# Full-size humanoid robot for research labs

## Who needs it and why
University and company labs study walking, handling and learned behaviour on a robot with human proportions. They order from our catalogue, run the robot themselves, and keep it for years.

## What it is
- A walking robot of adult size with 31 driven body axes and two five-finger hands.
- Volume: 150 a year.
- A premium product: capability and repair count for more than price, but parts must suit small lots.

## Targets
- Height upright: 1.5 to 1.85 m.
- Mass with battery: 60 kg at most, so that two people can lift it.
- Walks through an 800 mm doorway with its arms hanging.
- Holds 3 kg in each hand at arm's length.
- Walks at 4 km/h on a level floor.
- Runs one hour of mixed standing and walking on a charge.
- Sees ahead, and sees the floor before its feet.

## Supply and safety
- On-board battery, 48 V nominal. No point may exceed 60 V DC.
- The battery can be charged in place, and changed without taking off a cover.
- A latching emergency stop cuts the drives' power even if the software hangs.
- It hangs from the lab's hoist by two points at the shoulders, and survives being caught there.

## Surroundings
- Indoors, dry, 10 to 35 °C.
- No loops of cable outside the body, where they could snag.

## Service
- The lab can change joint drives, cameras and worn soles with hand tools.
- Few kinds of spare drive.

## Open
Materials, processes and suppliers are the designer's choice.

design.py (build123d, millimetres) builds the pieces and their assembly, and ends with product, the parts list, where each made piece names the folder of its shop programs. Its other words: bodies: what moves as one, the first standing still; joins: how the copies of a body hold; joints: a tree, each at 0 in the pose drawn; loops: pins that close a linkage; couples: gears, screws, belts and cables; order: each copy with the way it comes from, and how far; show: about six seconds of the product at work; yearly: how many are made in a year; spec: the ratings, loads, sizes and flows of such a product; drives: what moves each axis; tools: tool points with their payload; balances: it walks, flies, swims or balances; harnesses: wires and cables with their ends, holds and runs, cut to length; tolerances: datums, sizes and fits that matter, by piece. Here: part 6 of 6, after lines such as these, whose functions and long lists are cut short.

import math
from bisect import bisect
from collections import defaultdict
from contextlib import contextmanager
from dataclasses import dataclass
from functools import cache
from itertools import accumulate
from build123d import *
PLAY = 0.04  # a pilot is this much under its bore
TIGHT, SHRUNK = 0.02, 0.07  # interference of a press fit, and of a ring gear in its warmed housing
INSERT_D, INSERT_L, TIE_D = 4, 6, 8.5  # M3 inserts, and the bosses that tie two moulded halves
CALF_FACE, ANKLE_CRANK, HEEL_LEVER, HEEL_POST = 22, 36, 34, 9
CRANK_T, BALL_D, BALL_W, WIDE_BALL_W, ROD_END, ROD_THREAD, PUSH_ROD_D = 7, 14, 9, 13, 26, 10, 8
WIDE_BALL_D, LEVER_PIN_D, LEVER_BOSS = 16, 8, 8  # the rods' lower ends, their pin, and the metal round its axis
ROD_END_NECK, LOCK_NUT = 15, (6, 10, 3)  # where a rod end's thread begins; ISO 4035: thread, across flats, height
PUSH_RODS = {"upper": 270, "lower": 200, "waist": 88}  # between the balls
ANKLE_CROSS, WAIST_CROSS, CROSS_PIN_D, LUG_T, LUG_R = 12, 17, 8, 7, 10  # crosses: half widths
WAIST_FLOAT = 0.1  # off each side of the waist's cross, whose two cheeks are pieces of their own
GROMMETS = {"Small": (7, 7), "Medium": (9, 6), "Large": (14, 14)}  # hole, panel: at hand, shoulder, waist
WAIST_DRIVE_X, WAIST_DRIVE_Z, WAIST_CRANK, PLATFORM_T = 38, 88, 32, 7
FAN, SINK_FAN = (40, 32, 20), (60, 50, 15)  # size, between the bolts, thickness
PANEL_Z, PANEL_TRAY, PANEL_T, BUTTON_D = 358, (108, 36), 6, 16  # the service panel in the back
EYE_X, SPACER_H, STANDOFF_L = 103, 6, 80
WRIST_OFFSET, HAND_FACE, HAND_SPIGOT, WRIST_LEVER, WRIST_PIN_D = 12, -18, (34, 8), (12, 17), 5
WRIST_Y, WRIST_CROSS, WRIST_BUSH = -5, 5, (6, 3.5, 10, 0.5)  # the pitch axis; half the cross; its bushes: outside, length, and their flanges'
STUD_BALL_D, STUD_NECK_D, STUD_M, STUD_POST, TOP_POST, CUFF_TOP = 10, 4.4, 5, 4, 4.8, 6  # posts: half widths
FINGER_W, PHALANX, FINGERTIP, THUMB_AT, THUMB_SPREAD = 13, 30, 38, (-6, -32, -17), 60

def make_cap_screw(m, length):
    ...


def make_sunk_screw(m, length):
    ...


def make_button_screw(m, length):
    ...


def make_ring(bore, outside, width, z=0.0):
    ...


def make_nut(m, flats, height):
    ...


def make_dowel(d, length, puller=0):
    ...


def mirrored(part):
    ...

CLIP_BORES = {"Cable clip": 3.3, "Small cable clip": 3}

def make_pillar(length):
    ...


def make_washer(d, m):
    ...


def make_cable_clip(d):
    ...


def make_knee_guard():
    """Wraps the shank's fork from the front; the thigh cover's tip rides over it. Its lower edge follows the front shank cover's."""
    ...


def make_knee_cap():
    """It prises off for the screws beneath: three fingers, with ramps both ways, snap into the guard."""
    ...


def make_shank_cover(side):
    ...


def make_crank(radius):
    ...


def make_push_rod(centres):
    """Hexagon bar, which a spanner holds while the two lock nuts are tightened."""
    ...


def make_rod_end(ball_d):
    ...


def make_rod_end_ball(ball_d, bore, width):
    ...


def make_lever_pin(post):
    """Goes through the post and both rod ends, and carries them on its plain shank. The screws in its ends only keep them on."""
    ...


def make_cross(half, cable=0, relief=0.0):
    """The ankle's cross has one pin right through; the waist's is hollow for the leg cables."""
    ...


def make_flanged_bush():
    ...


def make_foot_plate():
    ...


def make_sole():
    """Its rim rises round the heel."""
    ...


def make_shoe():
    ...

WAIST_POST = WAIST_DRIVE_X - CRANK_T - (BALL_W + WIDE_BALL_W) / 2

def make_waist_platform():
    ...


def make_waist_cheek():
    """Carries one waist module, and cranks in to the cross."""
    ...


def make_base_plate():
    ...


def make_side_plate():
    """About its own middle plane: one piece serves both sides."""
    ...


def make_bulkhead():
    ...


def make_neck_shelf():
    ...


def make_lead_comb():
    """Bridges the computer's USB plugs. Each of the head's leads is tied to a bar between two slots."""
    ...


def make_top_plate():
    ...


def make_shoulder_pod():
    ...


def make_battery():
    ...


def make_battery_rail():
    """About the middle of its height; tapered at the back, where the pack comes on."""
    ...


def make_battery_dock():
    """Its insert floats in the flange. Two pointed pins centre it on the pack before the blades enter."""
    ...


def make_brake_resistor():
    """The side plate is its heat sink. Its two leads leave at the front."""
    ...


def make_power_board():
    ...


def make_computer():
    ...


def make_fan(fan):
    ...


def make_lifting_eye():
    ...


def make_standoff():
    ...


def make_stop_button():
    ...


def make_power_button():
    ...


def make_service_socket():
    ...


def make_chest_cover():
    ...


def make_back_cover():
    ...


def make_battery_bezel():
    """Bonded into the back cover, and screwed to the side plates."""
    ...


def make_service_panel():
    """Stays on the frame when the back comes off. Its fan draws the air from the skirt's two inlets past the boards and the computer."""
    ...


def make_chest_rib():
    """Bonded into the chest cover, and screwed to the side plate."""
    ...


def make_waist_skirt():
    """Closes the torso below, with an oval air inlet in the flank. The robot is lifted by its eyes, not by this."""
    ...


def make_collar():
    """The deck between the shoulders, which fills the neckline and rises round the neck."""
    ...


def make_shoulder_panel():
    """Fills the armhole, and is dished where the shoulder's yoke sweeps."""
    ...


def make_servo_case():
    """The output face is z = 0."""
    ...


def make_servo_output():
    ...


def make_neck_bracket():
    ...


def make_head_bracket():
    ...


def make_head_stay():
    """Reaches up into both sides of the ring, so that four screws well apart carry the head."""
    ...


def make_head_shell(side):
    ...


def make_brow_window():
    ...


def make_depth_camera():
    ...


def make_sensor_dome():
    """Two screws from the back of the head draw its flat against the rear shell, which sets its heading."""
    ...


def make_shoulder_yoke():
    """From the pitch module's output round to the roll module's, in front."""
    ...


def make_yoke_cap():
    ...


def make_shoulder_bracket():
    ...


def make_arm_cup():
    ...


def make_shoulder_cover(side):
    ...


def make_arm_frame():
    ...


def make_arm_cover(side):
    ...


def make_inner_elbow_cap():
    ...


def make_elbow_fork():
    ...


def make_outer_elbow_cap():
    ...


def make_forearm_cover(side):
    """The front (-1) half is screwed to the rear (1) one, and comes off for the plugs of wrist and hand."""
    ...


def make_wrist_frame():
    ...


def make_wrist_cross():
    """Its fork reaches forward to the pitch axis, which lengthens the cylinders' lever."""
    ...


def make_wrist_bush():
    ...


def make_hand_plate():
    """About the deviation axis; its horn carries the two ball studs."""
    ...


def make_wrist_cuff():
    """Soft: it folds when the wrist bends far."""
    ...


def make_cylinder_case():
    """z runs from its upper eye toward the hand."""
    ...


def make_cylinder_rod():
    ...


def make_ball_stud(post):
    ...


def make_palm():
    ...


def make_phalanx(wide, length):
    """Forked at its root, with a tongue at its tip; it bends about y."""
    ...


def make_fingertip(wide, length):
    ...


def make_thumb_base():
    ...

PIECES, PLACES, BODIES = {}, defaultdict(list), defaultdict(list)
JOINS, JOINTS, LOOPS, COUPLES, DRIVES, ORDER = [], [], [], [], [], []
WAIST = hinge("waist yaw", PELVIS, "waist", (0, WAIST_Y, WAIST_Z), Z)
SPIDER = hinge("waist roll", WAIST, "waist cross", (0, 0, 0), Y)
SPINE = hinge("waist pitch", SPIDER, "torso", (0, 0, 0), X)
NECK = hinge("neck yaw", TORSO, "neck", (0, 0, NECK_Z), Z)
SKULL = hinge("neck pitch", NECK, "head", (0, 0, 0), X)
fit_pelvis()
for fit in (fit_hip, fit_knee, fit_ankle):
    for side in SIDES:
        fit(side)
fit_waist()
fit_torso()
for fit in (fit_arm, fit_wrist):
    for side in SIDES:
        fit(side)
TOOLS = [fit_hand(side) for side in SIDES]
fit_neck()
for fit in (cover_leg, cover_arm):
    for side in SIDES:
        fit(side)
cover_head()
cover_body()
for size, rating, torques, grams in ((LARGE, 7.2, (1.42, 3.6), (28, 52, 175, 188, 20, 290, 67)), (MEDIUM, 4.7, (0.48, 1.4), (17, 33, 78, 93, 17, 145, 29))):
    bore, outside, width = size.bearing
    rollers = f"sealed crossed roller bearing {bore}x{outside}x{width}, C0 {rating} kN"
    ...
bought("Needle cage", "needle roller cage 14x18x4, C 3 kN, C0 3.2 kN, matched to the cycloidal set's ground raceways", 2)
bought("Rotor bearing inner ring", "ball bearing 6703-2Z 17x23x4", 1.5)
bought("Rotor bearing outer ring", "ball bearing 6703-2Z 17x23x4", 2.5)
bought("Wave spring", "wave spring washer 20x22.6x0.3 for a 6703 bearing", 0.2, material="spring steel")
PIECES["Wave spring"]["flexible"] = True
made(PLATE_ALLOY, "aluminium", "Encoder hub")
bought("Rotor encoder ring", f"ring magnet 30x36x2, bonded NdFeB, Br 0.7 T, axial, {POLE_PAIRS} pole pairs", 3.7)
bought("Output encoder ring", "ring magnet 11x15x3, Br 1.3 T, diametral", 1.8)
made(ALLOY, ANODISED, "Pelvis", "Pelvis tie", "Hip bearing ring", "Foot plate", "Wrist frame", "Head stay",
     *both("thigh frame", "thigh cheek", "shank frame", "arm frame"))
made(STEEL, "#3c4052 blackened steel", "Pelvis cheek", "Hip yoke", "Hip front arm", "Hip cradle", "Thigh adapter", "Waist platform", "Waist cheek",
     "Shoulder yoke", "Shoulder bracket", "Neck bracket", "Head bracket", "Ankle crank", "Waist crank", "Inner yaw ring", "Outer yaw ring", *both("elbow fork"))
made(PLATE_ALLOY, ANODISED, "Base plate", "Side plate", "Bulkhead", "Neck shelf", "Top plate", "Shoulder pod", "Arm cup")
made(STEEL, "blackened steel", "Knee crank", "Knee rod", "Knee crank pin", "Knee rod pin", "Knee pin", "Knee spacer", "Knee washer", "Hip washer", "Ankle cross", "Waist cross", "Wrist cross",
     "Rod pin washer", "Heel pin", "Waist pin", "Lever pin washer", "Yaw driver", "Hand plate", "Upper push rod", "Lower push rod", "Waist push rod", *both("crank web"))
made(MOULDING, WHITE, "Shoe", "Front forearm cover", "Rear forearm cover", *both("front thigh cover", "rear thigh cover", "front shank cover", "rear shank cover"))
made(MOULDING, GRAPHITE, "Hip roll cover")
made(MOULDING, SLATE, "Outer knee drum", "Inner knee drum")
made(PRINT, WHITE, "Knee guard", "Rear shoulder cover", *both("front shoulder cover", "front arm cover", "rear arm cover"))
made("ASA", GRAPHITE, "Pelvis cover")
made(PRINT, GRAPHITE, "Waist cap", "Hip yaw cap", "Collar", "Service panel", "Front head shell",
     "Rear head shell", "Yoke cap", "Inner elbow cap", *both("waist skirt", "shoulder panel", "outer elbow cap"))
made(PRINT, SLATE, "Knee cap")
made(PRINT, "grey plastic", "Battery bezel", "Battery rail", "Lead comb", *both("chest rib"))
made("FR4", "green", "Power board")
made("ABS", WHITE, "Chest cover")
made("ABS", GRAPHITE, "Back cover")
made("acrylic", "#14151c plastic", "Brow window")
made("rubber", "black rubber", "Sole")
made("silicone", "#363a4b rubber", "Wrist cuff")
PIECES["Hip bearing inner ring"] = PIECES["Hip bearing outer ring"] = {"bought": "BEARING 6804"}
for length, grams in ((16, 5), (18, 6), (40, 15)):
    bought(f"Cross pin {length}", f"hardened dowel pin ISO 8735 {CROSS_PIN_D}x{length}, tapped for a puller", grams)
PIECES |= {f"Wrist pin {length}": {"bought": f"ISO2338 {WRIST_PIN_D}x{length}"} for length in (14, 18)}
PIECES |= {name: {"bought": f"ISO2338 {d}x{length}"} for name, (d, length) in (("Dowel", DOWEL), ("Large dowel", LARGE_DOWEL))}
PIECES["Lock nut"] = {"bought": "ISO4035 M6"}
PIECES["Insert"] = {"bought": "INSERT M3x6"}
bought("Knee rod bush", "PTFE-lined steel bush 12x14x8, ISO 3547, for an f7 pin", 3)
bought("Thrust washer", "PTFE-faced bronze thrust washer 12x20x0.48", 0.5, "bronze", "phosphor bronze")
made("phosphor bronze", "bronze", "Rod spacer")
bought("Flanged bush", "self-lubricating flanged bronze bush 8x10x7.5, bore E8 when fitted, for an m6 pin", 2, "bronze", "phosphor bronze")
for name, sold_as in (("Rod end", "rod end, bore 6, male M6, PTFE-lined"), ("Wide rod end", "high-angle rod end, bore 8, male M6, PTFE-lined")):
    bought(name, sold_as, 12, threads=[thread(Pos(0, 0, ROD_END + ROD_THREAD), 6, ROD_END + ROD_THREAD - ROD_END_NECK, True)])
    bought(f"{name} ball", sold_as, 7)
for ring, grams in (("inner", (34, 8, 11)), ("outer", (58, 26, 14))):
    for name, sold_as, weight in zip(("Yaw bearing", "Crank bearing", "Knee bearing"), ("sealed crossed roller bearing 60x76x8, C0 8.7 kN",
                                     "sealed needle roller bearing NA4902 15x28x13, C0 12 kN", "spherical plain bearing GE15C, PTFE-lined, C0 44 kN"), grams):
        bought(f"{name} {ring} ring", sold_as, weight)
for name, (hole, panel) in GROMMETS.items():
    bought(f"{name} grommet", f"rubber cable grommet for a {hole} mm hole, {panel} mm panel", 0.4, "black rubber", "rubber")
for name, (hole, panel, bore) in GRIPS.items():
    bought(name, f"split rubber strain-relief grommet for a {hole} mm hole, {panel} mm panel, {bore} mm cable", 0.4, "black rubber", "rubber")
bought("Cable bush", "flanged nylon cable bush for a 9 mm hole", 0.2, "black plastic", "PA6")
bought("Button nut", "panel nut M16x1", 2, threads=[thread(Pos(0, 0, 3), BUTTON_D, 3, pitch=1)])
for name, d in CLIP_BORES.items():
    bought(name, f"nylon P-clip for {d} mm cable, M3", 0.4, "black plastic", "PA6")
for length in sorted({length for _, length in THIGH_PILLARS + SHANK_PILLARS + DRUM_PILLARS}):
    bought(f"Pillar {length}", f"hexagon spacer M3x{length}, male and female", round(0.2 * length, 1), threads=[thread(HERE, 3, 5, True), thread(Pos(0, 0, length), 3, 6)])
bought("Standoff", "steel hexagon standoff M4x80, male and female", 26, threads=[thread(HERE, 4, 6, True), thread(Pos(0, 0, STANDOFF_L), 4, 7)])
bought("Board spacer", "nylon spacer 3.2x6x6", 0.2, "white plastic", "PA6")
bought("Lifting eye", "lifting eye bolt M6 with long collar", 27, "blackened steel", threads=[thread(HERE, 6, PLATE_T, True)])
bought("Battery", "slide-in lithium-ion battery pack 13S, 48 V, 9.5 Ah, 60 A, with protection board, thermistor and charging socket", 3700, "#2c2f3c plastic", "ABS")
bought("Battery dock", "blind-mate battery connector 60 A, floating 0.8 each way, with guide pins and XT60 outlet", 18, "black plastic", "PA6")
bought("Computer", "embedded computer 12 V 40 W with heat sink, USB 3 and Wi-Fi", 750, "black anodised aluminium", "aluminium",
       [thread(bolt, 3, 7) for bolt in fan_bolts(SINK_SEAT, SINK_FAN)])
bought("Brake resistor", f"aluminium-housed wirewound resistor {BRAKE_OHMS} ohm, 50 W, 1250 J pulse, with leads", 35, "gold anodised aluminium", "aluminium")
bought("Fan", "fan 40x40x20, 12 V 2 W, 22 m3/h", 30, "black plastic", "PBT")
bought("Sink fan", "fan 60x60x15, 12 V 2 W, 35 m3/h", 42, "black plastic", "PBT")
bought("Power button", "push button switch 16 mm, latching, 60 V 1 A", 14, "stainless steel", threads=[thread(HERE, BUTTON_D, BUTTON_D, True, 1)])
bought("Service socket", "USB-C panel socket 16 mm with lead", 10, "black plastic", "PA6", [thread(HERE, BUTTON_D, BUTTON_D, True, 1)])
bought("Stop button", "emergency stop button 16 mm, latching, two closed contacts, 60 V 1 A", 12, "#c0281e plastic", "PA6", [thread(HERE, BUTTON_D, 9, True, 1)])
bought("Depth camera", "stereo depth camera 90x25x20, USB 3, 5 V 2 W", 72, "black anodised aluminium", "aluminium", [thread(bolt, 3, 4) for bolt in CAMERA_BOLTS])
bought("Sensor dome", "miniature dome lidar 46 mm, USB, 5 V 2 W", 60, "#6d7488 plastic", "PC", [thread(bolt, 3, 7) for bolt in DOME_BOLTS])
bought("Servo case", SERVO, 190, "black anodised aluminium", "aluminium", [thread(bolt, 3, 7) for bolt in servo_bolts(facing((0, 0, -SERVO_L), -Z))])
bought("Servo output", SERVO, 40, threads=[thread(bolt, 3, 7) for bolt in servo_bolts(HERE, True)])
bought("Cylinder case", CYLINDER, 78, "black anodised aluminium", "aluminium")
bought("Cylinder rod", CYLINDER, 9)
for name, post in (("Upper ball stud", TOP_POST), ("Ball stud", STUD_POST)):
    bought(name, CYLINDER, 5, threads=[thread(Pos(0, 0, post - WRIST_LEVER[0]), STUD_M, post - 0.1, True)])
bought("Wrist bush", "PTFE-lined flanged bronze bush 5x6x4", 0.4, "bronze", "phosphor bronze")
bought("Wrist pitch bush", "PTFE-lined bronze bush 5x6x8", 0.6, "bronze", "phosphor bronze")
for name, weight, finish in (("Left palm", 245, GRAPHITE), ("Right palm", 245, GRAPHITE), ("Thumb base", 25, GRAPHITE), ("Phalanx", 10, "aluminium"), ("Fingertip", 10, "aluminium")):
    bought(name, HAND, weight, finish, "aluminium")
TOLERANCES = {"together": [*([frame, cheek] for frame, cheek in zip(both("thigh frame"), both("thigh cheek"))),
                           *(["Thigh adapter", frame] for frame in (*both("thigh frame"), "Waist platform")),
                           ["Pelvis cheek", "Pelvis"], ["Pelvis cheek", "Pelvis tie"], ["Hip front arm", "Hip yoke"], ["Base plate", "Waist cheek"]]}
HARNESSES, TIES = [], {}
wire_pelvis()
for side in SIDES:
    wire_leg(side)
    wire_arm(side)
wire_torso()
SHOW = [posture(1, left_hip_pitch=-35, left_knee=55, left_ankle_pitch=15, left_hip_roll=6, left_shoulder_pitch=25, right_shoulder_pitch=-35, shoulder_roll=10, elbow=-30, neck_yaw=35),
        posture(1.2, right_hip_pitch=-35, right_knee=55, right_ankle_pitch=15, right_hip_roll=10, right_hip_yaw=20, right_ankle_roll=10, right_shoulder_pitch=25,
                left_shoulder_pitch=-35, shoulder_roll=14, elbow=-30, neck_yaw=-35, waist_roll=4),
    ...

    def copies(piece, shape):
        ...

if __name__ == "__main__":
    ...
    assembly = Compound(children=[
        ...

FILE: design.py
        *copies("Knee guard", make_knee_guard()),  # Knee guard
        *copies("Knee cap", make_knee_cap()),  # Knee cap
        *copies("Left front shank cover", make_shank_cover(-1)),  # Left front shank cover
        *copies("Right front shank cover", mirrored(make_shank_cover(-1))),  # Right front shank cover
        *copies("Left rear shank cover", make_shank_cover(1)),  # Left rear shank cover
        *copies("Right rear shank cover", mirrored(make_shank_cover(1))),  # Right rear shank cover
        *copies("Ankle crank", make_crank(ANKLE_CRANK)),  # Ankle crank
        *copies("Waist crank", make_crank(WAIST_CRANK)),  # Waist crank
        *copies("Rod end", make_rod_end(BALL_D)),  # Rod end
        *copies("Rod end ball", make_rod_end_ball(BALL_D, 6.1, BALL_W)),  # Rod end ball
        *copies("Wide rod end", make_rod_end(WIDE_BALL_D)),  # Wide rod end
        *copies("Wide rod end ball", make_rod_end_ball(WIDE_BALL_D, LEVER_PIN_D, WIDE_BALL_W)),  # Wide rod end ball
        *copies("Heel pin", make_lever_pin(HEEL_POST)),  # Heel pin
        *copies("Waist pin", make_lever_pin(WAIST_POST)),  # Waist pin
        *copies("Lever pin washer", make_washer(LEVER_PIN_D + 3, 4)),  # Lever pin washer
        *copies("Lock nut", make_nut(*LOCK_NUT)),  # Lock nut
        *copies("Upper push rod", make_push_rod(PUSH_RODS["upper"])),  # Upper push rod
        *copies("Lower push rod", make_push_rod(PUSH_RODS["lower"])),  # Lower push rod
        *copies("Waist push rod", make_push_rod(PUSH_RODS["waist"])),  # Waist push rod
        *copies("Cross pin 16", make_dowel(CROSS_PIN_D, 16, puller=5)),  # Cross pin 16
        *copies("Cross pin 18", make_dowel(CROSS_PIN_D, 18, puller=5)),  # Cross pin 18
        *copies("Cross pin 40", make_dowel(CROSS_PIN_D, 40, puller=5)),  # Cross pin 40
        *copies("Ankle cross", make_cross(ANKLE_CROSS)),  # Ankle cross
        *copies("Waist cross", make_cross(WAIST_CROSS, GROMMETS["Large"][0], WAIST_FLOAT)),  # Waist cross
        *copies("Flanged bush", make_flanged_bush()),  # Flanged bush
        *copies("Foot plate", make_foot_plate()),  # Foot plate
        *copies("Sole", make_sole()),  # Sole
        *copies("Shoe", make_shoe()),  # Shoe
        *copies("Pillar 8", make_pillar(8)),  # Pillar 8
        *copies("Pillar 7", make_pillar(7)),  # Pillar 7
        *copies("Pillar 17", make_pillar(17)),  # Pillar 17
        *copies("Pillar 29", make_pillar(29)),  # Pillar 29
        *copies("Pillar 32", make_pillar(32)),  # Pillar 32
        *copies("Pillar 33", make_pillar(33)),  # Pillar 33
        *copies("Cable clip", make_cable_clip(CLIP_BORES["Cable clip"])),  # Cable clip
        *copies("Small cable clip", make_cable_clip(CLIP_BORES["Small cable clip"])),  # Small cable clip
        *copies("Waist platform", make_waist_platform()),  # Waist platform
        *copies("Waist cheek", make_waist_cheek()),  # Waist cheek
        *copies("Base plate", make_base_plate()),  # Base plate
        *copies("Side plate", make_side_plate()),  # Side plate
        *copies("Bulkhead", make_bulkhead()),  # Bulkhead
        *copies("Neck shelf", make_neck_shelf()),  # Neck shelf
        *copies("Top plate", make_top_plate()),  # Top plate
        *copies("Shoulder pod", make_shoulder_pod()),  # Shoulder pod
        *copies("Battery", make_battery()),  # Battery
        *copies("Battery dock", make_battery_dock()),  # Battery dock
        *copies("Battery rail", make_battery_rail()),  # Battery rail
        *copies("Brake resistor", make_brake_resistor()),  # Brake resistor
        *copies("Lead comb", make_lead_comb()),  # Lead comb
        *copies("Board spacer", make_ring(3.2, 6, SPACER_H)),  # Board spacer
        *copies("Power board", make_power_board()),  # Power board
        *copies("Computer", make_computer()),  # Computer
        *copies("Fan", make_fan(FAN)),  # Fan
        *copies("Sink fan", make_fan(SINK_FAN)),  # Sink fan
        *copies("Service panel", make_service_panel()),  # Service panel
        *copies("Power button", make_power_button()),  # Power button
        *copies("Service socket", make_service_socket()),  # Service socket
        *copies("Lifting eye", make_lifting_eye()),  # Lifting eye
        *copies("Button nut", make_nut(BUTTON_D, 19, 3)),  # Button nut
        *copies("Stop button", make_stop_button()),  # Stop button
        *copies("Chest cover", make_chest_cover()),  # Chest cover
        *copies("Back cover", make_back_cover()),  # Back cover
        *copies("Battery bezel", make_battery_bezel()),  # Battery bezel
        *copies("Left chest rib", make_chest_rib()),  # Left chest rib
        *copies("Right chest rib", mirrored(make_chest_rib())),  # Right chest rib
        *copies("Standoff", make_standoff()),  # Standoff
        *copies("Left waist skirt", make_waist_skirt()),  # Left waist skirt
        *copies("Right waist skirt", mirrored(make_waist_skirt())),  # Right waist skirt
        *copies("Collar", make_collar()),  # Collar
        *copies("Left shoulder panel", make_shoulder_panel()),  # Left shoulder panel
        *copies("Right shoulder panel", mirrored(make_shoulder_panel())),  # Right shoulder panel
        *copies("Servo case", make_servo_case()),  # Servo case
        *copies("Servo output", make_servo_output()),  # Servo output
        *copies("Neck bracket", make_neck_bracket()),  # Neck bracket
        *copies("Head stay", make_head_stay()),  # Head stay
        *copies("Head bracket", make_head_bracket()),  # Head bracket
        *copies("Front head shell", make_head_shell(-1)),  # Front head shell
        *copies("Rear head shell", make_head_shell(1)),  # Rear head shell
        *copies("Insert", make_ring(3, INSERT_D, INSERT_L, -INSERT_L)),  # Insert
        *copies("Brow window", make_brow_window()),  # Brow window
        *copies("Depth camera", make_depth_camera()),  # Depth camera
        *copies("Sensor dome", make_sensor_dome()),  # Sensor dome
        *copies("Shoulder yoke", make_shoulder_yoke()),  # Shoulder yoke
        *copies("Yoke cap", make_yoke_cap()),  # Yoke cap
        *copies("Shoulder bracket", make_shoulder_bracket()),  # Shoulder bracket
        *copies("Arm cup", make_arm_cup()),  # Arm cup
        *copies("Left front shoulder cover", make_shoulder_cover(-1)),  # Left front shoulder cover
        *copies("Right front shoulder cover", mirrored(make_shoulder_cover(-1))),  # Right front shoulder cover
        *copies("Rear shoulder cover", make_shoulder_cover(1)),  # Rear shoulder cover
        *copies("Left arm frame", make_arm_frame()),  # Left arm frame
        *copies("Right arm frame", mirrored(make_arm_frame())),  # Right arm frame
        *copies("Left front arm cover", make_arm_cover(-1)),  # Left front arm cover
        *copies("Right front arm cover", mirrored(make_arm_cover(-1))),  # Right front arm cover
        *copies("Left rear arm cover", make_arm_cover(1)),  # Left rear arm cover
        *copies("Right rear arm cover", mirrored(make_arm_cover(1))),  # Right rear arm cover
        *copies("Inner elbow cap", make_inner_elbow_cap()),  # Inner elbow cap
        *copies("Left elbow fork", make_elbow_fork()),  # Left elbow fork
        *copies("Right elbow fork", mirrored(make_elbow_fork())),  # Right elbow fork

        *copies("Left outer elbow cap", make_outer_elbow_cap()),  # Left outer elbow cap
        *copies("Right outer elbow cap", mirrored(make_outer_elbow_cap())),  # Right outer elbow cap
        *copies("Front forearm cover", make_forearm_cover(-1)),  # Front forearm cover
        *copies("Rear forearm cover", make_forearm_cover(1)),  # Rear forearm cover
        *copies("Wrist frame", make_wrist_frame()),  # Wrist frame
        *copies("Wrist cross", make_wrist_cross()),  # Wrist cross
        *copies("Wrist pin 14", make_dowel(WRIST_PIN_D, 14)),  # Wrist pin 14
        *copies("Wrist pin 18", make_dowel(WRIST_PIN_D, 18)),  # Wrist pin 18
        *copies("Hand plate", make_hand_plate()),  # Hand plate
        *copies("Wrist cuff", make_wrist_cuff()),  # Wrist cuff
        *copies("Cylinder case", make_cylinder_case()),  # Cylinder case
        *copies("Cylinder rod", make_cylinder_rod()),  # Cylinder rod
        *copies("Upper ball stud", make_ball_stud(TOP_POST)),  # Upper ball stud
        *copies("Ball stud", make_ball_stud(STUD_POST)),  # Ball stud
        *copies("Wrist bush", make_wrist_bush()),  # Wrist bush
        *copies("Wrist pitch bush", make_ring(WRIST_PIN_D + PLAY, WRIST_BUSH[0] + TIGHT, 2 * STUD_POST)),  # Wrist pitch bush
        *copies("Left palm", make_palm()),  # Left palm
        *copies("Right palm", mirrored(make_palm())),  # Right palm
        *copies("Phalanx", make_phalanx(FINGER_W, PHALANX)),  # Phalanx
        *copies("Fingertip", make_fingertip(FINGER_W, FINGERTIP)),  # Fingertip
        *copies("Thumb base", make_thumb_base()),  # Thumb base
        *copies("Button screw M6x16", make_button_screw(6, 16)),  # Button screw M6x16
        *copies("Cap screw M2.5x8", make_cap_screw(2.5, 8)),  # Cap screw M2.5x8
        *copies("Cap screw M2.5x10", make_cap_screw(2.5, 10)),  # Cap screw M2.5x10
        *copies("Cap screw M2.5x16", make_cap_screw(2.5, 16)),  # Cap screw M2.5x16
        *copies("Cap screw M3x6", make_cap_screw(3, 6)),  # Cap screw M3x6
        *copies("Cap screw M3x8", make_cap_screw(3, 8)),  # Cap screw M3x8
        *copies("Cap screw M3x10", make_cap_screw(3, 10)),  # Cap screw M3x10
        *copies("Cap screw M3x14", make_cap_screw(3, 14)),  # Cap screw M3x14
        *copies("Cap screw M3x16", make_cap_screw(3, 16)),  # Cap screw M3x16
        *copies("Cap screw M3x20", make_cap_screw(3, 20)),  # Cap screw M3x20
        *copies("Cap screw M3x25", make_cap_screw(3, 25)),  # Cap screw M3x25
        *copies("Cap screw M4x8", make_cap_screw(4, 8)),  # Cap screw M4x8
        *copies("Cap screw M4x10", make_cap_screw(4, 10)),  # Cap screw M4x10
        *copies("Cap screw M4x12", make_cap_screw(4, 12)),  # Cap screw M4x12
        *copies("Cap screw M4x14", make_cap_screw(4, 14)),  # Cap screw M4x14
        *copies("Cap screw M4x16", make_cap_screw(4, 16)),  # Cap screw M4x16
        *copies("Cap screw M5x10", make_cap_screw(5, 10)),  # Cap screw M5x10
        *copies("Cap screw M5x12", make_cap_screw(5, 12)),  # Cap screw M5x12
        *copies("Cap screw M5x14", make_cap_screw(5, 14)),  # Cap screw M5x14
        *copies("Cap screw M5x16", make_cap_screw(5, 16)),  # Cap screw M5x16
        *copies("Sunk screw M3x8", make_sunk_screw(3, 8)),  # Sunk screw M3x8
        *copies("Sunk screw M3x10", make_sunk_screw(3, 10)),  # Sunk screw M3x10
        *copies("Sunk screw M4x10", make_sunk_screw(4, 10)),  # Sunk screw M4x10
        *copies("Sunk screw M5x10", make_sunk_screw(5, 10)),  # Sunk screw M5x10
    ])

product = {
    "name": "Full-size humanoid robot", "yearly": 150, "balances": True,
    "pieces": PIECES, "bodies": BODIES, "joins": JOINS, "joints": JOINTS, "loops": LOOPS, "couples": COUPLES, "drives": DRIVES, "tools": TOOLS,
    "order": ORDER, "harnesses": HARNESSES, "show": SHOW, "tolerances": TOLERANCES,
    "spec": {"grams": 53000, "volts": 48, "size": [None, None, 1602]},
}
